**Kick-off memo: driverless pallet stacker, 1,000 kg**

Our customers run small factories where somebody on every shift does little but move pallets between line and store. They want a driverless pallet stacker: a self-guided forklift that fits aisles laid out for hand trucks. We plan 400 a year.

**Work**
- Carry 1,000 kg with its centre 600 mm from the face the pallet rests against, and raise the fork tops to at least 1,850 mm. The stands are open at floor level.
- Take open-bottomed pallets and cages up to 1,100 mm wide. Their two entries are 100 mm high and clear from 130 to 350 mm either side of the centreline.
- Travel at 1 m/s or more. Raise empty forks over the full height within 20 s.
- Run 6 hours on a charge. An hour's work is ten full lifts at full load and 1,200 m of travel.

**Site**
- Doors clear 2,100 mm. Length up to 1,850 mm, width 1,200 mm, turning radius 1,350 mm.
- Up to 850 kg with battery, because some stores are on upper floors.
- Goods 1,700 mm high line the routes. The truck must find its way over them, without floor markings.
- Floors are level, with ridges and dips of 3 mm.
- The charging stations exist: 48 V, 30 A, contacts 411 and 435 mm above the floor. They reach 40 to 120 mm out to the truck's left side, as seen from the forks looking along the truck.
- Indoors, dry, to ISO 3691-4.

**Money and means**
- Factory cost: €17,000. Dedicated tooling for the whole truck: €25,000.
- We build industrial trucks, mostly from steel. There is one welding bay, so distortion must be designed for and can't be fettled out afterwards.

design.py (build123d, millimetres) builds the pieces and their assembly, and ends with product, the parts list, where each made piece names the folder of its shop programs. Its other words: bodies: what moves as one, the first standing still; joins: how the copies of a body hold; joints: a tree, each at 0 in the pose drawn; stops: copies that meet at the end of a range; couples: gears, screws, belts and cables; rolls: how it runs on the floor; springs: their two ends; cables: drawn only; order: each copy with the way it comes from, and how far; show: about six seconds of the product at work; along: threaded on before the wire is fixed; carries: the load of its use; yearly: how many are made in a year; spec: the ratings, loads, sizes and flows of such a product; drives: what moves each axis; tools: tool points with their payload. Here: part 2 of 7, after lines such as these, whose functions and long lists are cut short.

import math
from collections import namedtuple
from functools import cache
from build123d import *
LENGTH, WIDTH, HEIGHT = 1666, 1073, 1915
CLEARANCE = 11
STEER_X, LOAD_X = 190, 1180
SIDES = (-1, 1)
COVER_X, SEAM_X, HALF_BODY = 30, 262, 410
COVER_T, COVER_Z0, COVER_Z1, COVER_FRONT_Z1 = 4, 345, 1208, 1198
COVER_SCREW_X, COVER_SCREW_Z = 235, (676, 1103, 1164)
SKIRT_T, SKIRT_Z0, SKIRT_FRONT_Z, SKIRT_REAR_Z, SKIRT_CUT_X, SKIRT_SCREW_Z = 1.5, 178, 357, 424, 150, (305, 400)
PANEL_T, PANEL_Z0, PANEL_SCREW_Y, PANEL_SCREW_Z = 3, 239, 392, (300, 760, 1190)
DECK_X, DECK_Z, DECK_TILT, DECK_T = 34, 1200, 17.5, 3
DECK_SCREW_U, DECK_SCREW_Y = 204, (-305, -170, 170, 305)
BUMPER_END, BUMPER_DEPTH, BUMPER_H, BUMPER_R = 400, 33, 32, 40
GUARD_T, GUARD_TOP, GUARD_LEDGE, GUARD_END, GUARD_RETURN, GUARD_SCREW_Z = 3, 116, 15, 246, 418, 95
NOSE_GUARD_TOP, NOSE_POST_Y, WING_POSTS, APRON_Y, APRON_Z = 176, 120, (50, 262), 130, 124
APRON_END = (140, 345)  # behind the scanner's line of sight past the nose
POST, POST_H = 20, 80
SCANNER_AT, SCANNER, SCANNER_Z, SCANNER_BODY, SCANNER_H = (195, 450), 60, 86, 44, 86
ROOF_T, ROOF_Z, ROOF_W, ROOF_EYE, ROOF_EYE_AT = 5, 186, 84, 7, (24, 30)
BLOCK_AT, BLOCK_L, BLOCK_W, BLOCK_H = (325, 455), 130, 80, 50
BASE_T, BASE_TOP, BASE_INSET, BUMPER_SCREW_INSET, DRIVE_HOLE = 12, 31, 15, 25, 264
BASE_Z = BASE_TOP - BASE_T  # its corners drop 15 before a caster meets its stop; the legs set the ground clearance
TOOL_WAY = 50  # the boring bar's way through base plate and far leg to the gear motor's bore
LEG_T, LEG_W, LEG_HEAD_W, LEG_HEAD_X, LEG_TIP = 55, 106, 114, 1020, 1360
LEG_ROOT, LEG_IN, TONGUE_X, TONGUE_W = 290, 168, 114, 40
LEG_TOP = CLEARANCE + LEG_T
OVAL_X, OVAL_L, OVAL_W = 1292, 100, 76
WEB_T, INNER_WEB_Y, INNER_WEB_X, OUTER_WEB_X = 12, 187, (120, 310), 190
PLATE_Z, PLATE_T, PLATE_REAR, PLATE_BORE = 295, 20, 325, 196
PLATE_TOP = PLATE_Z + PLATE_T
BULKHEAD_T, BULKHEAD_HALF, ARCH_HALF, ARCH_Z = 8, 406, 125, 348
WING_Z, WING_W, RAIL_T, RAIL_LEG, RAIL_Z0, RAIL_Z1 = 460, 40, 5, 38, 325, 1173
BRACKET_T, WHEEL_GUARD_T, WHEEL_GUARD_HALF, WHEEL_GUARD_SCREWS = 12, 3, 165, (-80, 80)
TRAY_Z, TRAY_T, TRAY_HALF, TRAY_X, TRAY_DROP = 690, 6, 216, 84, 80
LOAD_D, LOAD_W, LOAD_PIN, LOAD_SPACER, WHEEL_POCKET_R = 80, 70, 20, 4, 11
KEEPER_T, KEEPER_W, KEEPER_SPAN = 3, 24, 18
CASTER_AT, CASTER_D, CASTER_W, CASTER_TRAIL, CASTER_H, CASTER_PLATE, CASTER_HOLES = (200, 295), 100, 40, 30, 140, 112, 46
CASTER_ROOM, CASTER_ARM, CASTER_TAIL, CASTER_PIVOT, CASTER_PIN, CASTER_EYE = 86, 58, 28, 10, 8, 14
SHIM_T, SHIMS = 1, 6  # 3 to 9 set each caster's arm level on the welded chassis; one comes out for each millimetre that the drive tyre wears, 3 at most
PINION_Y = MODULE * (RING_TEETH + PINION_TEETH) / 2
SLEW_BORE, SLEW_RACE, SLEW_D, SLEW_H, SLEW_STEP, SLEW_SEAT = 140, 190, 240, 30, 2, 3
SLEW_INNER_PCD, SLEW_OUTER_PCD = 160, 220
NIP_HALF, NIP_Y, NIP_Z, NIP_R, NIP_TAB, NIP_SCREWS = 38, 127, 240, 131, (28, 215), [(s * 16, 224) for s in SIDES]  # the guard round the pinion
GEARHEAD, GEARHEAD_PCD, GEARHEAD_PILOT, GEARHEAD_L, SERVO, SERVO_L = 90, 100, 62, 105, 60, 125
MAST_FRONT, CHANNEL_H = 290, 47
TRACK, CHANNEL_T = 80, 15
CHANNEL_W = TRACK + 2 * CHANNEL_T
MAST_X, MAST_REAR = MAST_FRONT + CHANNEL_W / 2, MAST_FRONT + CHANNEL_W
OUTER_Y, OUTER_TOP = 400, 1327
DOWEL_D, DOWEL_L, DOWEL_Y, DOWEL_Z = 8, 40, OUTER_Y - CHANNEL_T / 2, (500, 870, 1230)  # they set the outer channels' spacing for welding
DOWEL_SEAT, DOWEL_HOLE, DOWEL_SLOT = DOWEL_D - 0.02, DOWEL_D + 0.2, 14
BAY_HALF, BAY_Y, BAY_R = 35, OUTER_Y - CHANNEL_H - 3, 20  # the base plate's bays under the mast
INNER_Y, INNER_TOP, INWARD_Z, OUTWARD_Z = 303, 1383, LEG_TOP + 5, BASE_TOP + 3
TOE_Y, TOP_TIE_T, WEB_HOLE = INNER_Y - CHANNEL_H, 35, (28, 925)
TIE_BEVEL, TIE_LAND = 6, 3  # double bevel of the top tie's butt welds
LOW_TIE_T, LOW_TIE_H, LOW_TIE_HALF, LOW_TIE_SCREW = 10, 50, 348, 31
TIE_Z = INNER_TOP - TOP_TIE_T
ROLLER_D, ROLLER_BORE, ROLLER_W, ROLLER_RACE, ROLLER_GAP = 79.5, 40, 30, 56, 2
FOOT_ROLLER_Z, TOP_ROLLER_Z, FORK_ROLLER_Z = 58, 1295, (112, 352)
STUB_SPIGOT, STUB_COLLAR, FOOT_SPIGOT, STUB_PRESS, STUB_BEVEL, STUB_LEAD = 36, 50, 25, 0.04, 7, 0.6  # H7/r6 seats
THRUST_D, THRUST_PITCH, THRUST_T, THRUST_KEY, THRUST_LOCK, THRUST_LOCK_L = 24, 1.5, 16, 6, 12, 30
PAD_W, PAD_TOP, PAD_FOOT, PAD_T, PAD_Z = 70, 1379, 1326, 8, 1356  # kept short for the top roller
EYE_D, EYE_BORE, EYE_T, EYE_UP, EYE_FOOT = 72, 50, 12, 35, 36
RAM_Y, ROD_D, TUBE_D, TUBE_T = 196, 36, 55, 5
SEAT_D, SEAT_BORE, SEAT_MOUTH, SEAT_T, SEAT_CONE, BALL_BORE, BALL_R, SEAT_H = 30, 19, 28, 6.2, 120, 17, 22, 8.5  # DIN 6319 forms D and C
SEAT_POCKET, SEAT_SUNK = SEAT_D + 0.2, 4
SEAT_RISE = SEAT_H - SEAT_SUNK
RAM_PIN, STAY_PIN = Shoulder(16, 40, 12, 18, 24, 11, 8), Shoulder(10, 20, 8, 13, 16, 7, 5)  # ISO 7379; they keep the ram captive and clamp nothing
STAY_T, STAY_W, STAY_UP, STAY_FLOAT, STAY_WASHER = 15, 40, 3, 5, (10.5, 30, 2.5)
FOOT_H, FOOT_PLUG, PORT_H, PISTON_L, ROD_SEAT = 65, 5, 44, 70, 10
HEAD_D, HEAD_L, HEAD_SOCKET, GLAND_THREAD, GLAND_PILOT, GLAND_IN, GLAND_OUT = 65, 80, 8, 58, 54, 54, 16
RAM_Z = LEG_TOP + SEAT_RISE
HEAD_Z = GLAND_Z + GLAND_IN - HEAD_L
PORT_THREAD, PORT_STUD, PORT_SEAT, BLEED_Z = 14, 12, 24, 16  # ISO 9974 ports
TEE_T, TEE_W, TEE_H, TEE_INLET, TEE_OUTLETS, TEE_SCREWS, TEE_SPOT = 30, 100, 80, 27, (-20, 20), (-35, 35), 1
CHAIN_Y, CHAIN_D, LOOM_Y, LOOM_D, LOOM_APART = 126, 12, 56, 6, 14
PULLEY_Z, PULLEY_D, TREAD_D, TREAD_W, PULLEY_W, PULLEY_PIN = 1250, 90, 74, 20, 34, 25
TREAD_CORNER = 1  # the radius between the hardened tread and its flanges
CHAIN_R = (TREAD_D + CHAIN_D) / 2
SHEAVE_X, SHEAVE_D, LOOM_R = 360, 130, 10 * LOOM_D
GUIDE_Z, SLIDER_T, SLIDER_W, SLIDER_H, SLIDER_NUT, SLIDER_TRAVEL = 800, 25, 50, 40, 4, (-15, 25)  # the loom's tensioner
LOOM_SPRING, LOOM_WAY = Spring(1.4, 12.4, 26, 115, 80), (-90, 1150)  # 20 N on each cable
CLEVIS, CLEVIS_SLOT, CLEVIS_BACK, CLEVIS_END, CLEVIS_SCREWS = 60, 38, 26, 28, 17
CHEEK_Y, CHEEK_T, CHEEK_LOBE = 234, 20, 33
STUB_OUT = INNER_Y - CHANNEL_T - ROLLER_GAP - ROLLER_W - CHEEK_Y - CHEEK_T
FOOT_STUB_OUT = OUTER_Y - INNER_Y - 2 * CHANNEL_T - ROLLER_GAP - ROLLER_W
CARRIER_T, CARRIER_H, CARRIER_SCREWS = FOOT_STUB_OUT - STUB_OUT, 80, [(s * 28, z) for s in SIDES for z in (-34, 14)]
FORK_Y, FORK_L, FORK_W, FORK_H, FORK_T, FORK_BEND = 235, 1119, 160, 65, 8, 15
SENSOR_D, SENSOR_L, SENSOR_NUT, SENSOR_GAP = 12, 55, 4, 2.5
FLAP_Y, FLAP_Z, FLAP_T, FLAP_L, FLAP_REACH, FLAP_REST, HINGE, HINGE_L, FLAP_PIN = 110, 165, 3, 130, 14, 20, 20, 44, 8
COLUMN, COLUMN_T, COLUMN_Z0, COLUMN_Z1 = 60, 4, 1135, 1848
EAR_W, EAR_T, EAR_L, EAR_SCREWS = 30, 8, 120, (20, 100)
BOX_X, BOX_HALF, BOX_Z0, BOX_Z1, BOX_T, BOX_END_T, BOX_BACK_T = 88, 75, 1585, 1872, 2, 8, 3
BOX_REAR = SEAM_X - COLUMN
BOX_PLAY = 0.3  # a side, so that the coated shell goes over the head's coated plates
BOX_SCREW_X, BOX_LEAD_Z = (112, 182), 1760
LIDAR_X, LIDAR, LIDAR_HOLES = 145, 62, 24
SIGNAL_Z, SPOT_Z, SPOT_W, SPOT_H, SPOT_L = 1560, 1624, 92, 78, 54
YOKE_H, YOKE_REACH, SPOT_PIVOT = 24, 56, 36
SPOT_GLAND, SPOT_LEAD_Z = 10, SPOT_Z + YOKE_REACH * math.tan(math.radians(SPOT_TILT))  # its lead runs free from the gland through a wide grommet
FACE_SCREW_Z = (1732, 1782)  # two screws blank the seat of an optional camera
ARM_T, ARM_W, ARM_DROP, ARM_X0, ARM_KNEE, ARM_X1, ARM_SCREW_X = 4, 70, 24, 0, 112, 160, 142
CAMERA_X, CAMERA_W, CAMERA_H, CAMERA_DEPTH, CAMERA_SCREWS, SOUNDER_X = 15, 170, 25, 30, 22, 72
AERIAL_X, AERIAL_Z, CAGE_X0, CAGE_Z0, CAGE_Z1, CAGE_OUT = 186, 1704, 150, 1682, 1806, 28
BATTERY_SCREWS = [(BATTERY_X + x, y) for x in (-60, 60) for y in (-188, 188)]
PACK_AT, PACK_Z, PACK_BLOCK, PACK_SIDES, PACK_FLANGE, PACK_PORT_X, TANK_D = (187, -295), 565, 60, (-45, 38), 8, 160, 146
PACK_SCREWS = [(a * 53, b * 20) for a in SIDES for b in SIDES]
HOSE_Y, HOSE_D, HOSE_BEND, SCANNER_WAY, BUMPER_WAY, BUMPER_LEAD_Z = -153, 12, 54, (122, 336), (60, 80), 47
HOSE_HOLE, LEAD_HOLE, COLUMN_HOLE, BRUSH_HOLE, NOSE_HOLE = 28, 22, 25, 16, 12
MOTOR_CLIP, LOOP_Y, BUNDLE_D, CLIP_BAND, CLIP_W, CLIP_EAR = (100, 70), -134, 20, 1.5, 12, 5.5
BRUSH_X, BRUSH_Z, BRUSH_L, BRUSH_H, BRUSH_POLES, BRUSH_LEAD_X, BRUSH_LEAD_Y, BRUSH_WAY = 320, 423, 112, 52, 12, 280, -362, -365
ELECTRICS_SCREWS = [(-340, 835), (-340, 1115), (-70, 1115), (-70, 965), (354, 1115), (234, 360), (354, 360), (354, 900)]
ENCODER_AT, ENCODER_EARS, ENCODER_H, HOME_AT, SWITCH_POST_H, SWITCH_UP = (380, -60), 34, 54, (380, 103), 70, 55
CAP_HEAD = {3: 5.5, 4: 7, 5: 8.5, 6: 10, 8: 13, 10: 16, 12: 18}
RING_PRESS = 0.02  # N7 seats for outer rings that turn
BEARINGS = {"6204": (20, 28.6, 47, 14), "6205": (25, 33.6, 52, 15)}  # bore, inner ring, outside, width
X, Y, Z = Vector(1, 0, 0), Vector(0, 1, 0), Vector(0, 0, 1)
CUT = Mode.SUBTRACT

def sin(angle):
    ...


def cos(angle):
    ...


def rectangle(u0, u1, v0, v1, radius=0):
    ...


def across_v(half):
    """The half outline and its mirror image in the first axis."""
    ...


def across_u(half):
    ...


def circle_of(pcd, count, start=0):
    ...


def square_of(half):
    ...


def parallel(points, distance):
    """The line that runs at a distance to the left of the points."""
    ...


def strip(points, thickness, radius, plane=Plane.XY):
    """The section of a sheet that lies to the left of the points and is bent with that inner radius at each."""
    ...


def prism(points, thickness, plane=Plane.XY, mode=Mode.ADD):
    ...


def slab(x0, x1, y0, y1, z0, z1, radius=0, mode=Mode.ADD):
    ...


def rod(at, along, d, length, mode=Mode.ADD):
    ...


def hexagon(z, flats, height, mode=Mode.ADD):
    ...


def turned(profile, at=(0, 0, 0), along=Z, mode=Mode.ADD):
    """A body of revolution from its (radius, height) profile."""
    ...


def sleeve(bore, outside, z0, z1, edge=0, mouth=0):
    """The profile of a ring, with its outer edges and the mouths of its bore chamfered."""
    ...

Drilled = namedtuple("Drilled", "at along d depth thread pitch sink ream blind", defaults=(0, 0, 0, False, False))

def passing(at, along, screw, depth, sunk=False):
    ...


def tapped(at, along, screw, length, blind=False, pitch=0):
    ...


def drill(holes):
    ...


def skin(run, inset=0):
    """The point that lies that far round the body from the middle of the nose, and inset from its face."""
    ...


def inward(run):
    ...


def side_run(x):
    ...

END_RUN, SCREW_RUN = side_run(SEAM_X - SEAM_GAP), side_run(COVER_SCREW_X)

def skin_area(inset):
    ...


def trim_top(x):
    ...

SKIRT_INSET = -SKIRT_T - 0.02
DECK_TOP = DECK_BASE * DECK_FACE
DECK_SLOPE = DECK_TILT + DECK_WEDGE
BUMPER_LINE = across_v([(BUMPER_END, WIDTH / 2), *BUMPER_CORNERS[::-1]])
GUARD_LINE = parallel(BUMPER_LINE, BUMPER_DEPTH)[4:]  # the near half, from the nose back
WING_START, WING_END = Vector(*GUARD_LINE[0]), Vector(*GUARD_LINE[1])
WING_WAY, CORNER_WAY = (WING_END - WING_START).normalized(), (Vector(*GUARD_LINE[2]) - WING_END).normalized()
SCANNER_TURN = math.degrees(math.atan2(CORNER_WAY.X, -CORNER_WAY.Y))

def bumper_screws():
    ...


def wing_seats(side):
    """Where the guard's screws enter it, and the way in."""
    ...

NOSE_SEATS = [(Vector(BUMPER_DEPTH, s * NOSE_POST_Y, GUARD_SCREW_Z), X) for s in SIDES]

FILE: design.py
@cache
def make_wing_guard(side):
    start, wing = WING_START + WING_WAY * 1.5, (WING_END - WING_START).length
    line = [(start.X, start.Y), *GUARD_LINE[1:3], (GUARD_END, GUARD_LINE[2][1]), (GUARD_END, -GUARD_RETURN)]
    ledge = [(GUARD_LEDGE, GUARD_TOP + 2 * GUARD_T), (0, GUARD_TOP + 2 * GUARD_T), (0, GUARD_TOP - GUARD_T)]
    section = Plane(start, x_dir=Z.cross(WING_WAY), z_dir=WING_WAY)
    slot = Plane((WING_END + Vector(*GUARD_LINE[2])) / 2 + Z * (BASE_TOP + BUMPER_H + 12), x_dir=CORNER_WAY, z_dir=CORNER_WAY.cross(Z))
    with BuildPart() as part:
        extrude(strip(line, GUARD_T, GUARD_T, Plane.XY.offset(BASE_TOP)), GUARD_TOP - BASE_TOP, dir=Z)
        extrude(strip(ledge, GUARD_T, GUARD_T, section), wing - 14, dir=WING_WAY)
        prism(rectangle(-26, 26, -5, 5, 4), 2 * GUARD_T, slot.offset(-1.5 * GUARD_T), CUT)
        rod(WING_END + CORNER_WAY * 14 + Z * GUARD_SCREW_Z, Z.cross(CORNER_WAY), 8, GUARD_T, CUT)
        if side > 0:
            mirror(about=Plane.XZ, mode=Mode.REPLACE)
        drill([passing(at, way, 5, GUARD_T) for at, way in wing_seats(side)])
    return part.part


@cache
def make_nose_guard():
    """Its two aprons close the slot under the skirt, set back so that both scanners see across the nose."""
    (x, y), half = APRON_END, -WING_START.Y - 1
    line = [(x, y), (BUMPER_DEPTH, APRON_Y), (BUMPER_DEPTH, -APRON_Y), (x, -y)]
    face = [(half, BASE_TOP, 3), (half, APRON_Z - 4, 3), (APRON_Y - 5, APRON_Z - 4), (APRON_Y - 5, APRON_Z)]
    with BuildPart() as part:
        extrude(strip(line, GUARD_T, GUARD_T, Plane.XY.offset(APRON_Z)), NOSE_GUARD_TOP - APRON_Z, dir=Z)
        prism(across_u(face), GUARD_T, Plane.YZ.offset(BUMPER_DEPTH))
        drill([passing(at, way, 5, GUARD_T) for at, way in NOSE_SEATS])
        rod((BUMPER_DEPTH, BUMPER_WAY[1], BUMPER_LEAD_Z), X, NOSE_HOLE, GUARD_T, CUT)
    return part.part


POST_HOLES = [tapped((0, 0, GUARD_SCREW_Z - BASE_TOP), X, 5, POST)]
SWITCH_POST_HOLES = [tapped((0, 0, SWITCH_UP), X, SENSOR_D, POST, pitch=1)]


def post(height, holes):
    with BuildPart() as part:
        slab(0, POST, -POST / 2, POST / 2, 0, height)
        drill(holes)
    return part.part


@cache
def make_guard_post():
    return post(POST_H, POST_HOLES)


@cache
def make_switch_post():
    return post(SWITCH_POST_H, SWITCH_POST_HOLES)


def scanner_place(side):
    """Its +x looks out over the bumper's corner."""
    return Pos(SCANNER_AT[0], side * SCANNER_AT[1], BASE_TOP) * Rot(0, 0, side * (180 - SCANNER_TURN))


ROOF_BACK = -SCANNER / 2 - ROOF_T
ROOF_FEET = [(6, s * (ROOF_W / 2 + 6)) for s in SIDES]  # beside the roof, where a key reaches them
SCANNER_SCREWS = [(s * 16, SCANNER_Z - BASE_TOP + SCANNER_BODY / 2) for s in SIDES]
ROOF_HOLES = [passing((*at, 0), Z, 6, ROOF_T) for at in ROOF_FEET] + [passing((ROOF_BACK, *at), X, 4, ROOF_T) for at in SCANNER_SCREWS]


@cache
def make_scanner_roof():
    top, half, (x, y) = ROOF_Z - BASE_TOP, SCANNER / 2, ROOF_FEET[1]
    with BuildPart() as part:
        extrude(strip([(half, top), (ROOF_BACK, top), (ROOF_BACK, 0), (0, 0)], ROOF_T, ROOF_T, Plane.XZ.offset(-half)), SCANNER, dir=-Y)
        prism(across_v([(-half + 2 * ROOF_T, half), (x - 7, y + 8, 5), (x + 10, y + 8, 5)]), ROOF_T)
        prism(across_v([(-half + 2 * ROOF_T, half), (-8, ROOF_W / 2, 5), (half + 6, ROOF_W / 2, 8)]), ROOF_T, Plane.XY.offset(top - ROOF_T))
        for s in SIDES:
            rod((ROOF_EYE_AT[0], s * ROOF_EYE_AT[1], top), -Z, ROOF_EYE, ROOF_T, CUT)
        drill(ROOF_HOLES)
    return part.part


BLOCK_HOLES = [passing((0, 0, BLOCK_H), -Z, 16, BLOCK_H)]


@cache
def make_bump_block():
    with BuildPart() as part:
        slab(-BLOCK_L / 2, BLOCK_L / 2, -BLOCK_W / 2, BLOCK_W / 2, 0, BLOCK_H)
        drill(BLOCK_HOLES)
    return part.part


# ---------------------------------------------------------------- sensor column and head

COLUMN_HOLES = [tapped((0, s * COLUMN / 2, SIGNAL_Z - COLUMN_Z0), Y * -s, 12, COLUMN_T, pitch=1) for s in SIDES]
UPPER_WAY, LOWER_WAY = BOX_LEAD_Z, BOX_LEAD_Z - 40
COLUMN_HOLES += [Drilled(Vector(-COLUMN / 2, 0, z - COLUMN_Z0), X, COLUMN_HOLE, COLUMN_T) for z in (UPPER_WAY, LOWER_WAY)]


@cache
def make_column():
    half, inside, length = COLUMN / 2, COLUMN / 2 - COLUMN_T, COLUMN_Z1 - COLUMN_Z0
    with BuildPart() as part:
        slab(-half, half, -half, half, 0, length, 1.5 * COLUMN_T)
        slab(-inside, inside, -inside, inside, 0, length, 0.5 * COLUMN_T, CUT)
        drill(COLUMN_HOLES)
    return part.part


EAR_HOLES = [passing((0, v, 0), Z, 8, EAR_T) for v in EAR_SCREWS]


@cache
def make_column_ear():
    with BuildPart() as part:
        prism(rectangle(-EAR_W / 2, EAR_W / 2, 0, EAR_L, 2), EAR_T)
        drill(EAR_HOLES)
    return part.part


BOX_INSIDE = BOX_HALF - BOX_T
BOX_PLATE_HALF = BOX_INSIDE - BOX_PLAY
BOX_END_SCREWS = [tapped((x, s * BOX_PLATE_HALF, BOX_END_T / 2), Y * -s, 4, 10, blind=True) for s in SIDES for x in BOX_SCREW_X]
LIDAR_SCREWS = [(LIDAR_X + x, y) for x, y in square_of(LIDAR_HOLES)]
ARM_SCREWS = [(ARM_SCREW_X, s * 20) for s in SIDES]
HEAD_TOP_HOLES = BOX_END_SCREWS + [passing((*at, 0), Z, 4, BOX_END_T) for at in LIDAR_SCREWS]
HEAD_FLOOR_HOLES = BOX_END_SCREWS + [tapped((*at, 0), Z, 5, BOX_END_T) for at in ARM_SCREWS]
HEAD_LEAD_X = 178


def head_end(lead_x, holes):
    with BuildPart() as part:
        prism(across_v([(BOX_X + BOX_T, BOX_PLATE_HALF, 3), (BOX_REAR - BOX_BACK_T, BOX_PLATE_HALF)]), BOX_END_T)
        rod((lead_x, 0, 0), Z, LEAD_HOLE, BOX_END_T, CUT)
        drill(holes)
    return part.part


@cache
def make_head_top():
    return head_end(LIDAR_X, HEAD_TOP_HOLES)


@cache
def make_head_floor():
    return head_end(HEAD_LEAD_X, HEAD_FLOOR_HOLES)


@cache
def make_head_back():
    with BuildPart() as part:
        prism(rectangle(-BOX_PLATE_HALF, BOX_PLATE_HALF, BOX_Z0, BOX_Z1), BOX_BACK_T)
        prism(rectangle(-18, 18, LOWER_WAY - 18, UPPER_WAY + 18, 12), BOX_BACK_T, mode=CUT)
    return part.part


SHELL_SEATS = [(Vector(x, s * BOX_HALF, z), Y * s) for s in SIDES for x in BOX_SCREW_X for z in (BOX_Z0 + BOX_END_T / 2, BOX_Z1 - BOX_END_T / 2)]
SPOT_SCREWS = [(s * 28, SPOT_Z) for s in SIDES]


@cache
def make_head_shell():
    line = [(BOX_REAR, BOX_HALF), (BOX_X, BOX_HALF), (BOX_X, -BOX_HALF), (BOX_REAR, -BOX_HALF)]
    with BuildPart() as part:
        extrude(strip(line, BOX_T, BOX_T, Plane.XY.offset(BOX_Z0 - 2)), BOX_Z1 - BOX_Z0 + 4, dir=Z)
        drill([passing(at, -out, 4, BOX_T) for at, out in SHELL_SEATS] + [passing((BOX_X, *at), X, 5, BOX_T) for at in SPOT_SCREWS])
        drill([passing((BOX_X, 0, z), X, 4, BOX_T) for z in FACE_SCREW_Z])
        rod((BOX_X, 0, SPOT_LEAD_Z), X, LEAD_HOLE, BOX_T, CUT)
        rod((AERIAL_X, -BOX_HALF, AERIAL_Z), Y, 12.5, 2 * BOX_HALF, CUT)
    return part.part


YOKE_HALF = SPOT_W / 2 + BOX_T


@cache
def make_spot_yoke():
    end = -YOKE_REACH - YOKE_H / 2
    with BuildPart() as part:
        extrude(strip([(end, -YOKE_HALF), (0, -YOKE_HALF), (0, YOKE_HALF), (end, YOKE_HALF)], BOX_T, BOX_T, Plane.XY.offset(-YOKE_H / 2)), YOKE_H, dir=Z)
        prism(across_v([(0, YOKE_H / 2), (end, YOKE_H / 2, 10)]), 2 * YOKE_HALF, Plane.XZ.offset(-YOKE_HALF), Mode.INTERSECT)
        drill([passing((0, y, 0), -X, 5, BOX_T) for y, _ in SPOT_SCREWS] + [passing((-YOKE_REACH, -YOKE_HALF, 0), Y, 5, 2 * YOKE_HALF)])
    return part.part


@cache
def make_aerial_cage(side):
    line = [(-CAGE_OUT, CAGE_Z0), (0, CAGE_Z0), (0, CAGE_Z1), (-CAGE_OUT, CAGE_Z1)]
    with BuildPart() as part:
        extrude(strip(line, BOX_T, BOX_T, Plane.YZ.offset(CAGE_X0)), BOX_REAR - CAGE_X0, dir=X)
        rod((AERIAL_X, 0, AERIAL_Z), -Y, 12.5, BOX_T, CUT)
        if side > 0:
            mirror(about=Plane.XZ, mode=Mode.REPLACE)
    return part.part


ARM_Z = BOX_Z0 - ARM_DROP
CAMERA_SEATS = [(CAMERA_X, s * CAMERA_SCREWS) for s in SIDES]
SOUNDER_SEATS = [(SOUNDER_X, s * CAMERA_SCREWS) for s in SIDES]


@cache
def make_camera_arm():
    line = [(ARM_X1, BOX_Z0), (ARM_KNEE, BOX_Z0), (ARM_KNEE, ARM_Z), (ARM_X0, ARM_Z)]
    with BuildPart() as part:
        extrude(strip(line, ARM_T, ARM_T, Plane.XZ.offset(-ARM_W / 2)), ARM_W, dir=-Y)
        drill([passing((*at, BOX_Z0), -Z, 5, ARM_T) for at in ARM_SCREWS] + [passing((*at, ARM_Z), -Z, 4, ARM_T) for at in CAMERA_SEATS + SOUNDER_SEATS])
    return part.part


# ---------------------------------------------------------------- chassis

LEG_OUT = FORK_Y + LEG_HEAD_W / 2
ENCODER_SCREWS = [(ENCODER_AT[0], ENCODER_AT[1] + s * ENCODER_EARS) for s in SIDES]
ROOF_SEATS = [(scanner_place(s) * Pos(*at)).position for s in SIDES for at in ROOF_FEET]
BASE_HOLES = [passing(at, Z, 5, BASE_T, sunk=True) for at in bumper_screws()]
BASE_HOLES += [tapped((*at, BASE_T), -Z, 5, BASE_T) for at in ENCODER_SCREWS] + [tapped(at - Z * BASE_Z, -Z, 6, BASE_T) for at in ROOF_SEATS]
BASE_HOLES += [tapped((BLOCK_AT[0], s * BLOCK_AT[1], BASE_T), -Z, 16, BASE_T) for s in SIDES]
BASE_HOLES += [Drilled(Vector(MAST_X, s * DOWEL_Y), Z, DOWEL_HOLE, BASE_T) for s in SIDES]
MAST_BAY = [(MAST_X, LEG_OUT), (BUMPER_END, LEG_OUT), (BUMPER_END, BAY_Y), (MAST_X + BAY_HALF, BAY_Y, 3),
            (MAST_X + BAY_HALF, OUTER_Y - CHANNEL_T, 3), (MAST_X - BAY_HALF, OUTER_Y - CHANNEL_T, 3), (MAST_X - BAY_HALF, BAY_Y, BAY_R)]


@cache
def make_base_plate():
    """The lowered foot rollers dip into its two bays. These are open to the rear, so that behind its ram each leg bends free of the outer channel."""
    edge = [(*p, BUMPER_R - BASE_INSET) for p in parallel(BUMPER_LINE, BASE_INSET)[3:0:-1]]
    room = CASTER_AT[1] + CASTER_ROOM
    half = [*edge, (BUMPER_END, WIDTH / 2 - BASE_INSET, 5), (BUMPER_END, LEG_OUT), (LEG_ROOT, LEG_OUT), (LEG_ROOT, room, 80), (TONGUE_X, room, CASTER_ROOM), (TONGUE_X, LEG_IN), (BUMPER_END, LEG_IN)]
    with BuildPart() as part:
        prism(across_v(half), BASE_T)
        rod((STEER_X, 0, 0), Z, DRIVE_HOLE, BASE_T, CUT)
        slab(STEER_X - TOOL_WAY / 2, STEER_X + TOOL_WAY / 2, 0, LEG_IN, 0, BASE_T, mode=CUT)
        for s in SIDES:
            prism([(x, s * y, *r) for x, y, *r in MAST_BAY], BASE_T, mode=CUT)
        drill(BASE_HOLES)
    return part.part


AXLE_UP = LOAD_D / 2 - CLEARANCE
WHEEL_POCKET = rectangle(LOAD_X - LOAD_D / 2 - 5, LOAD_X + LOAD_D / 2 + 5, -LOAD_W / 2 - LOAD_SPACER, LOAD_W / 2 + LOAD_SPACER, WHEEL_POCKET_R)
AXLE_LOCK_Y = (LEG_HEAD_W + LOAD_W) / 4 + LOAD_SPACER / 2


def ram_seat(side):
    return Vector(MAST_X, side * (RAM_Y - FORK_Y))


def leg_holes(side):
    return [Drilled(Vector(LOAD_X, -LEG_HEAD_W / 2, AXLE_UP), Y, LOAD_PIN, LEG_HEAD_W, ream=True),
            tapped((LOAD_X, side * AXLE_LOCK_Y, LEG_T), -Z, 8, LEG_T - AXLE_UP),
            tapped((LOAD_X - KEEPER_SPAN, side * LEG_HEAD_W / 2, AXLE_UP), Y * -side, 5, 11, blind=True),
            Drilled(ram_seat(side), Z, SEAT_BORE, LEG_T),
            Drilled(ram_seat(side), Z, RAM_PIN.head + 3, LEG_T + SEAT_RISE - RAM_PIN.length, blind=True)]


@cache
def make_leg(side):
    shank, head = LEG_W / 2, LEG_HEAD_W / 2
    flank = [(LEG_HEAD_X, shank), (LEG_HEAD_X + 30, head), (LEG_TIP - 45, head), (LEG_TIP, head - 25, 20)]
    inner = LEG_IN - FORK_Y
    root = [(BUMPER_END + 14, shank), (BUMPER_END, head), (LEG_ROOT, head), (LEG_ROOT, inner + TONGUE_W, 25), (TONGUE_X, inner + TONGUE_W), (TONGUE_X, inner), (BUMPER_END, inner), (BUMPER_END + 14, -shank)]
    with BuildPart() as part:
        prism([(x, side * y, *r) for x, y, *r in across_v(flank)[::-1] + root], LEG_T)
        prism(WHEEL_POCKET, LEG_T, mode=CUT)
        slab(OVAL_X - OVAL_L / 2, OVAL_X + OVAL_L / 2, -OVAL_W / 2, OVAL_W / 2, 0, LEG_T, OVAL_W / 2 - 3, CUT)
        rod(ram_seat(side) + Z * LEG_T, -Z, SEAT_POCKET, SEAT_SUNK, CUT)
        if side > 0:
            rod((STEER_X, PINION_Y - FORK_Y, 0), Z, TOOL_WAY, LEG_T, CUT)
        drill(leg_holes(side))
    return part.part


INNER_WEB_HOLES = [tapped((STEER_X + x, z, 0), Z, 5, WEB_T) for x, z in NIP_SCREWS]


@cache
def make_inner_web():
    """Beside the gear motor's bore it is welded to the drive plate on its outer side only.
    Its fillet on the leg is 8 and is carried round the rear end, where both toes are ground."""
    with BuildPart() as part:
        prism(rectangle(*INNER_WEB_X, LEG_TOP, PLATE_Z), WEB_T)
        drill(INNER_WEB_HOLES)
    return part.part


@cache
def make_outer_web():
    with BuildPart() as part:
        prism(rectangle(OUTER_WEB_X, MAST_FRONT, BASE_TOP, PLATE_Z), WEB_T)
    return part.part


SHELF_HOLES = [tapped((x, y, 0), Z, 8, WEB_T) for x, y in square_of(CASTER_HOLES)]
SHELF_Y = INNER_WEB_Y + WEB_T - CASTER_AT[1], OUTER_Y - WEB_T - CASTER_AT[1]


@cache
def make_caster_shelf():
    """Its outer front corner is cut away from the scanner's line of sight."""
    half = CASTER_PLATE / 2
    with BuildPart() as part:
        prism([(-half, SHELF_Y[0]), (half, SHELF_Y[0]), (half, SHELF_Y[1]), (OUTER_WEB_X - CASTER_AT[0], SHELF_Y[1]), (-half, half)], WEB_T)
        drill(SHELF_HOLES)
    return part.part


@cache
def make_caster_shim():
    half = CASTER_PLATE / 2
    with BuildPart() as part:
        slab(-half, half, -half, half, 0, SHIM_T, 12)
        drill([passing((*at, 0), Z, 8, SHIM_T) for at in square_of(CASTER_HOLES)])
    return part.part


SLEW_OUTER_SCREWS, SLEW_INNER_SCREWS = circle_of(SLEW_OUTER_PCD, 6), circle_of(SLEW_INNER_PCD, 6, 30)
SLEW_SEAT_D, GEARHEAD_SEAT_D = SLEW_D + 0.2, GEARHEAD_PILOT + 0.1
GEARHEAD_SCREWS = circle_of(GEARHEAD_PCD, 4, 45)
ANCHOR_X = MAST_X - CHAIN_R
HOLD_DOWN = (290, -100)  # a hole by which the plate is held for milling
DRIVE_PLATE_HOLES = [passing((STEER_X + x, y, PLATE_T), -Z, 8, PLATE_T) for x, y in SLEW_OUTER_SCREWS]
DRIVE_PLATE_HOLES += [tapped((STEER_X + x, PINION_Y + y, PLATE_T), -Z, 6, PLATE_T) for x, y in GEARHEAD_SCREWS]
DRIVE_PLATE_HOLES += [passing((ANCHOR_X, s * CHAIN_Y, PLATE_T), -Z, 12, PLATE_T) for s in SIDES]
DRIVE_PLATE_HOLES += [passing((*HOLD_DOWN, PLATE_T), -Z, 6, PLATE_T)]
DRIVE_PLATE_HOLES += [tapped(skin(s * SCREW_RUN, SKIRT_INSET + SKIRT_T) + Z * (SKIRT_SCREW_Z[0] - PLATE_Z), inward(s * SCREW_RUN), 5, 12, blind=True) for s in SIDES]
DRIVE_PLATE_HOLES += [tapped((PLATE_REAR, y, PLATE_T / 2), -X, 6, 15, blind=True) for y in WHEEL_GUARD_SCREWS + TEE_SCREWS]
LEAD_WAYS = [BUMPER_WAY, *[(SCANNER_WAY[0], s * SCANNER_WAY[1]) for s in SIDES]]
DRIVE_PLATE_WAYS = [((PACK_PORT_X, HOSE_Y), HOSE_HOLE), *[(at, LEAD_HOLE) for at in LEAD_WAYS]]


@cache
def make_drive_plate():
    pad = [skin(side_run(x), SKIRT_INSET + SKIRT_T) for x in (COVER_SCREW_X - 20, SEAM_X - 1)]
    rear = [(pad[0].X - 12, pad[0].Y - 12), (pad[0].X, pad[0].Y), (pad[1].X, pad[1].Y), (pad[1].X, BULKHEAD_HALF), (MAST_FRONT, OUTER_Y), (MAST_FRONT, OUTER_Y - CHANNEL_H),
            (MAST_FRONT - 6, OUTER_Y - CHANNEL_H - 3), (MAST_FRONT - 6, RAM_Y + 30), (INNER_WEB_X[1], RAM_Y + 10), (INNER_WEB_X[1], RAM_Y - 30), (PLATE_REAR, CHAIN_Y + 18)]
    with BuildPart() as part:
        extrude(skin_area(COVER_T + 3), PLATE_T, dir=Z)
        prism(across_v(rear), PLATE_T)
        rod((STEER_X, 0, 0), Z, PLATE_BORE, PLATE_T, CUT)
        rod((STEER_X, 0, 0), Z, SLEW_SEAT_D, SLEW_SEAT, CUT)
        rod((STEER_X, PINION_Y, 0), Z, GEARHEAD_SEAT_D, PLATE_T, CUT)
        for at, d in DRIVE_PLATE_WAYS:
            rod((*at, 0), Z, d, PLATE_T, CUT)
        drill(DRIVE_PLATE_HOLES)
    return part.part


TEE_X, TEE_Z = PLATE_REAR + WHEEL_GUARD_T + TEE_T / 2, PLATE_TOP - TEE_H
HOSE_Z = TEE_Z + TEE_INLET


@cache
def make_wheel_guard():
    with BuildPart() as part:
        prism(rectangle(-WHEEL_GUARD_HALF, WHEEL_GUARD_HALF, BASE_TOP + 1, PLATE_TOP, 5), WHEEL_GUARD_T)
        prism(rectangle(-2 * WHEEL_GUARD_HALF, HOSE_Y + 36, HOSE_Z - 20, HOSE_Z + 14, 12), WHEEL_GUARD_T, mode=CUT)
        drill([passing((y, PLATE_Z + PLATE_T / 2, 0), Z, 6, WHEEL_GUARD_T) for y in WHEEL_GUARD_SCREWS + TEE_SCREWS])
    return part.part


NIP_HOLES = [passing((x, INNER_WEB_Y - WHEEL_GUARD_T, z), Y, 5, WHEEL_GUARD_T) for x, z in NIP_SCREWS]


@cache
def make_pinion_guard():
    """Its tab is screwed to the far inner web once the seats in the welded chassis are cut."""
    (half, foot), top, floor, end = NIP_TAB, PLATE_Z - 2, NIP_Z + WHEEL_GUARD_T, INNER_WEB_Y - 3 * WHEEL_GUARD_T
    line = [(-NIP_HALF, top), (-NIP_HALF, NIP_Z), (NIP_HALF, NIP_Z), (NIP_HALF, top)]
    with BuildPart() as part:
        extrude(strip(line, WHEEL_GUARD_T, WHEEL_GUARD_T, Plane.XZ.offset(-NIP_Y)), end - NIP_Y, dir=Y)
        extrude(strip([(INNER_WEB_Y, foot), (INNER_WEB_Y, floor), (end, floor)], WHEEL_GUARD_T, WHEEL_GUARD_T, Plane.YZ.offset(-half)), 2 * half, dir=X)
        rod((0, 0, NIP_Z), Z, 2 * NIP_R, WHEEL_GUARD_T, CUT)
        drill(NIP_HOLES)
    return part.part


EAR_Y = (COLUMN + EAR_W) / 2
PACK_SEATS = [(PACK_AT[1] + y, PACK_Z + z) for y, z in PACK_SCREWS]
BULKHEAD_REAR = SEAM_X + BULKHEAD_T
STAY_SEATS = [(s * RAM_Y, HEAD_Z + STAY_UP + STAY_T / 2) for s in SIDES]
DOWEL_SEATS = [(s * DOWEL_Y, z) for s in SIDES for z in DOWEL_Z]
SLIDER_Z = GUIDE_Z + HINGE_L - SLIDER_TRAVEL[0] + SLIDER_NUT
SLIDER_STOP = (LOOM_Y, SLIDER_Z + SLIDER_H + SLIDER_TRAVEL[1] + CAP_HEAD[8] / 2)
BULKHEAD_HOLES = [tapped((*at, 0), Z, 6, BULKHEAD_T) for at in ELECTRICS_SCREWS]
BULKHEAD_HOLES += [tapped((s * EAR_Y, COLUMN_Z0 + v, 0), Z, 8, BULKHEAD_T) for s in SIDES for v in EAR_SCREWS]
BULKHEAD_HOLES += [tapped((*at, 0), Z, 8, BULKHEAD_T) for at in (*PACK_SEATS, SLIDER_STOP)]


@cache
def make_bulkhead():
    with BuildPart() as part:
        prism(across_u([(ARCH_HALF, ARCH_Z, 15), (ARCH_HALF, PLATE_TOP), (BULKHEAD_HALF, PLATE_TOP), (BULKHEAD_HALF, OUTER_TOP - 3, 5)]), BULKHEAD_T)
        for s in SIDES:
            rod((BRUSH_WAY, BRUSH_Z + s * BRUSH_POLES, 0), Z, BRUSH_HOLE, BULKHEAD_T, CUT)
        rod((*LOOM_WAY, 0), Z, LEAD_HOLE, BULKHEAD_T, CUT)
        for at in STAY_SEATS:
            rod((*at, 0), Z, STAY_PIN.d + 2 * STAY_FLOAT, BULKHEAD_T, CUT)
        with BuildSketch():
            with Locations(*DOWEL_SEATS):
                SlotOverall(DOWEL_SLOT, DOWEL_HOLE, rotation=90)
        extrude(amount=BULKHEAD_T, mode=CUT)
        drill(BULKHEAD_HOLES)
    return part.part


WING_T = MAST_FRONT - BULKHEAD_REAR
WING_HOLES = [passing((-WING_T / 2, OUTER_Y - WING_W / 2 - DOWEL_Y, z - WING_Z), X, DOWEL_D, WING_T) for z in DOWEL_Z]


@cache
def make_wing_bar():
    """Stitch welded along both edges in turn, 50 in every 150, so that the channel stays straight."""
    with BuildPart() as part:
        slab(-WING_T / 2, WING_T / 2, -WING_W / 2, WING_W / 2, 0, OUTER_TOP - WING_Z)
        drill(WING_HOLES)
    return part.part

def rail_holes(side):
    return [tapped(skin(side * SCREW_RUN, COVER_T) + Z * z, inward(side * SCREW_RUN), 5, RAIL_T) for z in (SKIRT_SCREW_Z[1], *COVER_SCREW_Z)]


@cache
def make_cover_rail(side):
    heel, toe = skin(side_run(SEAM_X), COVER_T), skin(side_run(SEAM_X - RAIL_LEG - 4), COVER_T)
    with BuildPart() as part:
        extrude(strip([(toe.X, -toe.Y), (SEAM_X, -heel.Y), (SEAM_X, RAIL_LEG - 4 - heel.Y)], RAIL_T, RAIL_T, Plane.XY.offset(RAIL_Z0)), RAIL_Z1 - RAIL_Z0, dir=Z)
        if side > 0:
            mirror(about=Plane.XZ, mode=Mode.REPLACE)
        drill(rail_holes(side))
    return part.part


def under_deck(u):
    at = (DECK_TOP * Pos(u, 0, -DECK_T)).position
    return at.X, at.Z


BRACKET_HOLES = [tapped((*under_deck(DECK_SCREW_U), BRACKET_T / 2), Vector(sin(DECK_SLOPE), -cos(DECK_SLOPE)), 5, 14, blind=True)]


@cache
def make_deck_bracket():
    front, rear, seat = under_deck(DECK_SCREW_U - 11), under_deck(DECK_SCREW_U + 11), trim_top(SEAM_X) - 14
    with BuildPart() as part:
        prism([front, (front[0] + 12, seat - 10, 10), (SEAM_X, seat - 50), (SEAM_X, seat), (rear[0] + 10, seat, 6), rear], BRACKET_T)
        drill(BRACKET_HOLES)
    return part.part


TRAY_HOLES = [tapped((*at, 0), -Z, 6, TRAY_T) for at in BATTERY_SCREWS]


@cache
def make_battery_tray():
    line = [(TRAY_HALF, -TRAY_DROP), (TRAY_HALF, 0), (-TRAY_HALF, 0), (-TRAY_HALF, -TRAY_DROP)]
    with BuildPart() as part:
        extrude(strip(line, TRAY_T, TRAY_T, Plane.YZ.offset(TRAY_X)), SEAM_X - TRAY_X, dir=X)
        prism([(TRAY_X, -40), (SEAM_X - 50, -TRAY_DROP), (TRAY_X, -TRAY_DROP)], WIDTH, Plane.XZ.offset(-WIDTH / 2), CUT)
        drill(TRAY_HOLES)
    return part.part


LOAD_PIN_PROFILE = sleeve(0, LOAD_PIN - 0.02, -LEG_HEAD_W / 2, LEG_HEAD_W / 2, 1)
LOAD_PIN_HOLES = [tapped((0, 0, LEG_HEAD_W / 2), -Z, 5, 11, blind=True)]
LOCK_GROOVE = (LOAD_PIN - 3, AXLE_LOCK_Y - 4.5, AXLE_LOCK_Y + 4.5)


@cache
def make_load_pin():
    with BuildPart() as part:
        turned(LOAD_PIN_PROFILE)
        turned(sleeve(LOCK_GROOVE[0], LOAD_PIN, *LOCK_GROOVE[1:]), mode=CUT)
        drill(LOAD_PIN_HOLES)
    return part.part


KEEPER_SCREWS = [(s * KEEPER_SPAN / 2, 0) for s in SIDES]


@cache
def make_pin_keeper():
    """One screw goes into the load wheel's pin, the other into the leg."""
    with BuildPart() as part:
        with BuildSketch():
            SlotCenterToCenter(KEEPER_SPAN, KEEPER_W)
        extrude(amount=KEEPER_T)
        drill([passing((*at, 0), Z, 5, KEEPER_T) for at in KEEPER_SCREWS])
    return part.part


LOAD_SPACER_PROFILE = sleeve(LOAD_PIN + 0.2, 27, 0, LOAD_SPACER - 0.1)


@cache
def make_load_spacer():
    with BuildPart() as part:
        turned(LOAD_SPACER_PROFILE)
    return part.part


# ---------------------------------------------------------------- mast

MAST_PROFILE = {"type": "channel", "w": CHANNEL_W, "h": CHANNEL_H, "wall": CHANNEL_T}


def channel(length, holes=()):
    """Mast channel, its back on y = 0."""
    half = CHANNEL_W / 2
    with BuildPart() as part:
        prism(across_u([(half, 0), (half, CHANNEL_H), (half - CHANNEL_T, CHANNEL_H), (half - CHANNEL_T, CHANNEL_T)]), length)
        drill(holes)
    return part.part


def dowel_seat(at, along, proud):
    return Drilled(Vector(at), along, DOWEL_SEAT, DOWEL_L - proud + 2, sink=DOWEL_D + 1, ream=True, blind=True)


OUTER_HOLES = [passing((x, 0, TOP_ROLLER_Z - BASE_TOP + z), Y, 10, CHANNEL_T, sunk=True) for x, z in CARRIER_SCREWS]
OUTER_HOLES += [tapped((s * CHANNEL_W / 2, OUTER_Y - PANEL_SCREW_Y, z - BASE_TOP), X * -s, 5, 9, blind=True) for s in SIDES for z in PANEL_SCREW_Z]
OUTER_HOLES += [passing((0, 0, TOP_ROLLER_Z - BASE_TOP), Y, THRUST_LOCK, CHANNEL_T)]  # the way to the top roller's thrust pad
OUTER_HOLES += [dowel_seat((0, OUTER_Y - DOWEL_Y, 0), Z, BASE_T)]
OUTER_HOLES += [dowel_seat((s * CHANNEL_W / 2, OUTER_Y - DOWEL_Y, z - BASE_TOP), X * -s, MAST_FRONT - SEAM_X) for s in SIDES for z in DOWEL_Z]
OUTWARD_HOLES = [Drilled(Vector(0, CHANNEL_T, FOOT_ROLLER_Z - OUTWARD_Z), -Y, FOOT_SPIGOT, CHANNEL_T, sink=FOOT_SPIGOT + 2 * STUB_LEAD, ream=True), tapped((0, CHANNEL_T, PAD_Z - OUTWARD_Z), -Y, 8, CHANNEL_T)]
OUTWARD_HOLES += [Drilled(Vector(-WEB_HOLE[0], 0, WEB_HOLE[1] - OUTWARD_Z), Y, 10, CHANNEL_T)]
LOW_TIE_Z = INWARD_Z + LOW_TIE_H / 2


def low_tie_taps(foot):
    """In both flanges, so that one channel serves either side."""
    return [tapped((s * CHANNEL_W / 2, LOW_TIE_SCREW, LOW_TIE_Z - foot), X * -s, 10, CHANNEL_T) for s in SIDES]


OUTWARD_HOLES += low_tie_taps(OUTWARD_Z)
INWARD_HOLES = low_tie_taps(INWARD_Z)


@cache
def make_outer_channel():
    return channel(OUTER_TOP - BASE_TOP, OUTER_HOLES)


@cache
def make_outward_channel():
    return channel(INNER_TOP - OUTWARD_Z, OUTWARD_HOLES)


@cache
def make_inward_channel():
    return channel(INNER_TOP - INWARD_Z, INWARD_HOLES)


PULLEY_AT = [(MAST_X, -CHAIN_Y), (MAST_X, CHAIN_Y), (SHEAVE_X, LOOM_Y)]
CLEVIS_SEATS = [(x + s * CLEVIS_SCREWS, y) for x, y in PULLEY_AT for s in SIDES]
TOP_TIE_HOLES = [passing((*at, TOP_TIE_T), -Z, 8, TOP_TIE_T, sunk=True) for at in CLEVIS_SEATS]
TOP_TIE_HOLES += [Drilled(Vector(MAST_X, s * RAM_Y, TOP_TIE_T), -Z, SEAT_BORE, TOP_TIE_T) for s in SIDES]
TIE_NOTCH, TIE_ROOT = CHEEK_LOBE + 4, CHANNEL_W / 2 - TIE_BEVEL
TIE_HORN = [(CHANNEL_W / 2, TOE_Y - TIE_BEVEL), (TIE_ROOT, TOE_Y), (TIE_ROOT - TIE_LAND, TOE_Y), (TIE_NOTCH, TOE_Y - TIE_ROOT + TIE_LAND + TIE_NOTCH)]


def tie_outline(stock=0):
    half = [*[(x, y + stock) for x, y in TIE_HORN], (TIE_NOTCH, CHEEK_Y - 4, 5)]
    return across_v([(MAST_X + x, *rest) for x, *rest in across_u(half)])


@cache
def make_top_tie():
    """Its horns are bevelled from both sides, welded right through to the flanges and dressed flush; these welds work at under 30 MPa.
    The tracks stay open: the cheeks' lobes rise into its notches, and their shoulders meet it 18 mm past full lift."""
    with BuildPart() as part:
        prism(tie_outline(), TOP_TIE_T)
        for s in SIDES:
            rod((MAST_X, s * RAM_Y, 0), Z, SEAT_POCKET, SEAT_SUNK, CUT)
        drill(TOP_TIE_HOLES)
    return part.part


LOW_TIE_HOLES = [passing((LOW_TIE_T, s * INNER_Y + k * LOW_TIE_SCREW, 0), -X, 10, LOW_TIE_T, sunk=True) for s in SIDES for k in SIDES]


@cache
def make_low_tie():
    """Behind the mast's foot, where it stays 200 below the bulkhead's top at full lift; screwed on once the carriage is in."""
    with BuildPart() as part:
        slab(0, LOW_TIE_T, -LOW_TIE_HALF, LOW_TIE_HALF, -LOW_TIE_H / 2, LOW_TIE_H / 2)
        drill(LOW_TIE_HOLES)
    return part.part


def stub_profile(spigot, depth, bevel, collar):
    """A spigot below z = 0, bevelled at its end, a collar above it, then the roller's journal."""
    r, c, j, top = (spigot + STUB_PRESS) / 2, STUB_COLLAR / 2, ROLLER_BORE / 2 + 0.01, collar + ROLLER_W - 2
    return [(0, -depth), (r - bevel, -depth), (r, bevel - depth), (r, 0), (c, 0), (c, collar), (j, collar), (j, top - 1), (j - 1, top), (0, top)]


def stub_holes(profile):
    """The thrust pad's thread in the journal's end, and that of its lock screw behind it."""
    top = profile[-1][1]
    return [tapped((0, 0, top), -Z, THRUST_D, THRUST_T + 1, blind=True, pitch=THRUST_PITCH), tapped((0, 0, top - STUB_L), Z, THRUST_LOCK, THRUST_LOCK_L)]


STUB_PROFILE = stub_profile(STUB_SPIGOT, CHEEK_T, STUB_BEVEL, STUB_OUT)
FOOT_STUB_PROFILE = stub_profile(FOOT_SPIGOT, CHANNEL_T - 1, 1, FOOT_STUB_OUT)
STUB_L, FOOT_STUB_L = (profile[-1][1] - profile[0][1] for profile in (STUB_PROFILE, FOOT_STUB_PROFILE))
STUB_HOLES = stub_holes(STUB_PROFILE)
FOOT_STUB_HOLES = [Drilled(Z * FOOT_STUB_PROFILE[0][1], Z, THRUST_LOCK + 1, FOOT_STUB_L - STUB_L, blind=True), *stub_holes(FOOT_STUB_PROFILE)]


@cache
def make_roller_stub():
    """Pressed into a bored seat up to its collar. The bevel is filled from behind by a weld of 7 throat, which works at under 30 MPa."""
    with BuildPart() as part:
        turned(STUB_PROFILE)
        drill(STUB_HOLES)
    return part.part


@cache
def make_foot_stub():
    """Pressed into a reamed seat, with a fillet of 10 round its collar."""
    with BuildPart() as part:
        turned(FOOT_STUB_PROFILE)
        drill(FOOT_STUB_HOLES)
    return part.part


THRUST_PROFILE, THRUST_PILOT = sleeve(0, THRUST_D, 0, THRUST_T, 1), THRUST_KEY + 0.2


@cache
def make_thrust_pad():
    """It slides on the greased web and takes the side load. A hexagon key through the stub sets it in the assembled mast, and a screw behind it locks it."""
    with BuildPart() as part:
        turned(THRUST_PROFILE)
        rod((0, 0, 0), Z, THRUST_PILOT, THRUST_T, CUT)
        hexagon(0, THRUST_KEY, THRUST_T, CUT)
    return part.part


CARRIER_HALF, CARRIER_UP = CHANNEL_W / 2 - CHANNEL_T - 0.3, OUTER_TOP - TOP_ROLLER_Z
CARRIER_HOLES = [tapped((x, y, CARRIER_T), -Z, 10, CARRIER_T) for x, y in CARRIER_SCREWS]
CARRIER_OUTLINE = rectangle(-CARRIER_HALF, CARRIER_HALF, CARRIER_UP - CARRIER_H, CARRIER_UP, 4)


@cache
def make_roller_carrier():
    with BuildPart() as part:
        prism(CARRIER_OUTLINE, CARRIER_T)
        turned([(0, 0), (STUB_SPIGOT / 2 + STUB_LEAD, 0), (STUB_SPIGOT / 2, STUB_LEAD), (STUB_SPIGOT / 2, CARRIER_T), (0, CARRIER_T)], mode=CUT)
        drill(CARRIER_HOLES)
    return part.part


@cache
def make_lifting_eye():
    with BuildPart() as part:
        rod((0, EYE_UP, 0), Z, EYE_D, EYE_T)
        slab(-EYE_FOOT / 2, EYE_FOOT / 2, 0, EYE_UP, 0, EYE_T)
        slab(-EYE_D, EYE_D, -EYE_D, 0, 0, EYE_T, mode=CUT)
        rod((0, EYE_UP, 0), Z, EYE_BORE, EYE_T, CUT)
    return part.part


PAD_HOLES = [passing((0, 0, PAD_T), -Z, 8, PAD_T)]


@cache
def make_stop_pad():
    """It closes the top of the roller's track."""
    with BuildPart() as part:
        prism(across_u([(PAD_W / 2, PAD_FOOT - PAD_Z), (PAD_W / 2, PAD_TOP - PAD_Z, 10)]), PAD_T)
        rod((0, TOP_ROLLER_Z - PAD_Z, 0), Z, ROLLER_D + 6, PAD_T, CUT)
        drill(PAD_HOLES)
    return part.part


CLEVIS_UP = TIE_Z - PULLEY_Z
CLEVIS_HOLES = [tapped((s * CLEVIS_SCREWS, 0, CLEVIS_UP), -Z, 8, 17, blind=True) for s in SIDES]
CLEVIS_BORE = [Drilled(Vector(0, -CLEVIS / 2, 0), Y, PULLEY_PIN, CLEVIS, ream=True)]
CLEVIS_GAP = rectangle(-CLEVIS_SLOT / 2, CLEVIS_SLOT / 2, -CLEVIS, CLEVIS_UP - CLEVIS_BACK, 11)


@cache
def make_clevis():
    half = CLEVIS / 2
    with BuildPart() as part:
        slab(-half, half, -half, half, -CLEVIS_END, CLEVIS_UP)
        prism(CLEVIS_GAP, CLEVIS, Plane.YZ.offset(-half), CUT)
        drill(CLEVIS_HOLES + CLEVIS_BORE)
    return part.part


PULLEY_SEAT, PULLEY_BEARING_W = BEARINGS["6205"][2] - RING_PRESS, BEARINGS["6205"][3]
PULLEY_LAND = PULLEY_W / 2 - PULLEY_BEARING_W
PULLEY_BORE = [(PULLEY_SEAT / 2 - 3, PULLEY_LAND), (PULLEY_SEAT / 2, PULLEY_LAND), (PULLEY_SEAT / 2, PULLEY_W / 2 - 0.5), (PULLEY_SEAT / 2 + 0.5, PULLEY_W / 2)]
PULLEY_RIM = [(PULLEY_D / 2 - 1, PULLEY_W / 2), (PULLEY_D / 2, PULLEY_W / 2 - 1), (PULLEY_D / 2, TREAD_W / 2)]


@cache
def make_pulley():
    with BuildPart() as part:
        turned(across_v([*PULLEY_BORE, *PULLEY_RIM, (TREAD_D / 2, TREAD_W / 2, TREAD_CORNER)]))
    return part.part


SHEAVE_RIM = [(SHEAVE_D / 2 - 1, PULLEY_W / 2), (SHEAVE_D / 2, PULLEY_W / 2 - 1)]
SHEAVE_GROOVE, SHEAVE_ROOT = LOOM_D + 2, LOOM_R - LOOM_D / 2


@cache
def make_loom_sheave():
    middle, r = SHEAVE_ROOT + SHEAVE_GROOVE / 2, SHEAVE_GROOVE / 2
    with BuildPart() as part:
        turned(across_v([*PULLEY_BORE, *SHEAVE_RIM]))
        for z in (s * LOOM_APART / 2 for s in SIDES):
            turned(sleeve(2 * middle, SHEAVE_D, z - r, z + r), mode=CUT)
            with Locations((0, 0, z)):
                Torus(middle, r, mode=CUT)
    return part.part


LOOM_X = SHEAVE_X - LOOM_R
SLIDER_FACE = LOOM_X - LOOM_D / 2 - CLIP_BAND - BULKHEAD_REAR - HINGE / 2
SLIDER_HOLES = [tapped((0, 0, 0), Z, 8, 20, blind=True)]
SLIDER_HOLES += [tapped((SLIDER_FACE, s * ((LOOM_APART + LOOM_D) / 2 + CLIP_BAND + CLIP_EAR), SLIDER_H / 2), -X, 5, 10, blind=True) for s in SIDES]


@cache
def make_loom_slider():
    """Both cables of the loom are clipped to it, and a spring draws it down; the bulkhead keeps it from turning."""
    with BuildPart() as part:
        slab(SLIDER_FACE - SLIDER_T, SLIDER_FACE, -SLIDER_W / 2, SLIDER_W / 2, 0, SLIDER_H)
        drill(SLIDER_HOLES)
    return part.part


CLIP_GROOVE, CLIP_T, CLIP_Z = 23.9, 1.2, CLEVIS / 2 + 0.2  # DIN 471 groove for 25
PULLEY_PIN_PROFILE = [(0, -CLEVIS / 2 - 3), (15, -CLEVIS / 2 - 3), (15, -CLEVIS / 2), (PULLEY_PIN / 2 - 0.01, -CLEVIS / 2), (PULLEY_PIN / 2 - 0.01, CLIP_Z + 3), (PULLEY_PIN / 2 - 1, CLIP_Z + 4), (0, CLIP_Z + 4)]
PULLEY_SPACER_PROFILE = sleeve(PULLEY_PIN + 0.2, 32, 0, (CLEVIS_SLOT - PULLEY_W) / 2 - 0.1)


@cache
def make_pulley_pin():
    with BuildPart() as part:
        turned(PULLEY_PIN_PROFILE)
        turned(sleeve(CLIP_GROOVE, PULLEY_PIN + 1, CLIP_Z, CLIP_Z + CLIP_T + 0.1), mode=CUT)
    return part.part


@cache
def make_pulley_spacer():
    with BuildPart() as part:
        turned(PULLEY_SPACER_PROFILE)
    return part.part


# ---------------------------------------------------------------- rams

TUBE_BORE = TUBE_D - 2 * TUBE_T
TUBE_L = HEAD_Z + HEAD_SOCKET - RAM_Z - FOOT_H
FOOT_R, RAM_PORT_Y = TUBE_D / 2 + 2.5, TUBE_D / 2
RAM_FOOT_PROFILE = [(0, 0), (FOOT_R - 1, 0), (FOOT_R, 1), (FOOT_R, FOOT_H), (TUBE_BORE / 2 - 0.1, FOOT_H), (TUBE_BORE / 2 - 0.1, FOOT_H + FOOT_PLUG - 1), (TUBE_BORE / 2 - 1.1, FOOT_H + FOOT_PLUG), (0, FOOT_H + FOOT_PLUG)]
RAM_FOOT_HOLES = [tapped((0, 0, 0), Z, 12, 24, blind=True), Drilled(Vector(0, 0, FOOT_H + FOOT_PLUG), -Z, 8, FOOT_H + FOOT_PLUG - PORT_H + 3, blind=True),
                  Drilled(Vector(0, RAM_PORT_Y, PORT_H), -Y, 6, RAM_PORT_Y - 2, blind=True), tapped((0, RAM_PORT_Y, PORT_H), -Y, PORT_THREAD, PORT_STUD + 2.5, blind=True, pitch=1.5)]


@cache
def make_ram_foot():
    with BuildPart() as part:
        turned(RAM_FOOT_PROFILE)
        slab(-FOOT_R, FOOT_R, RAM_PORT_Y, FOOT_R, PORT_H - PORT_SEAT / 2, PORT_H + PORT_SEAT / 2, mode=CUT)
        drill(RAM_FOOT_HOLES)
    return part.part
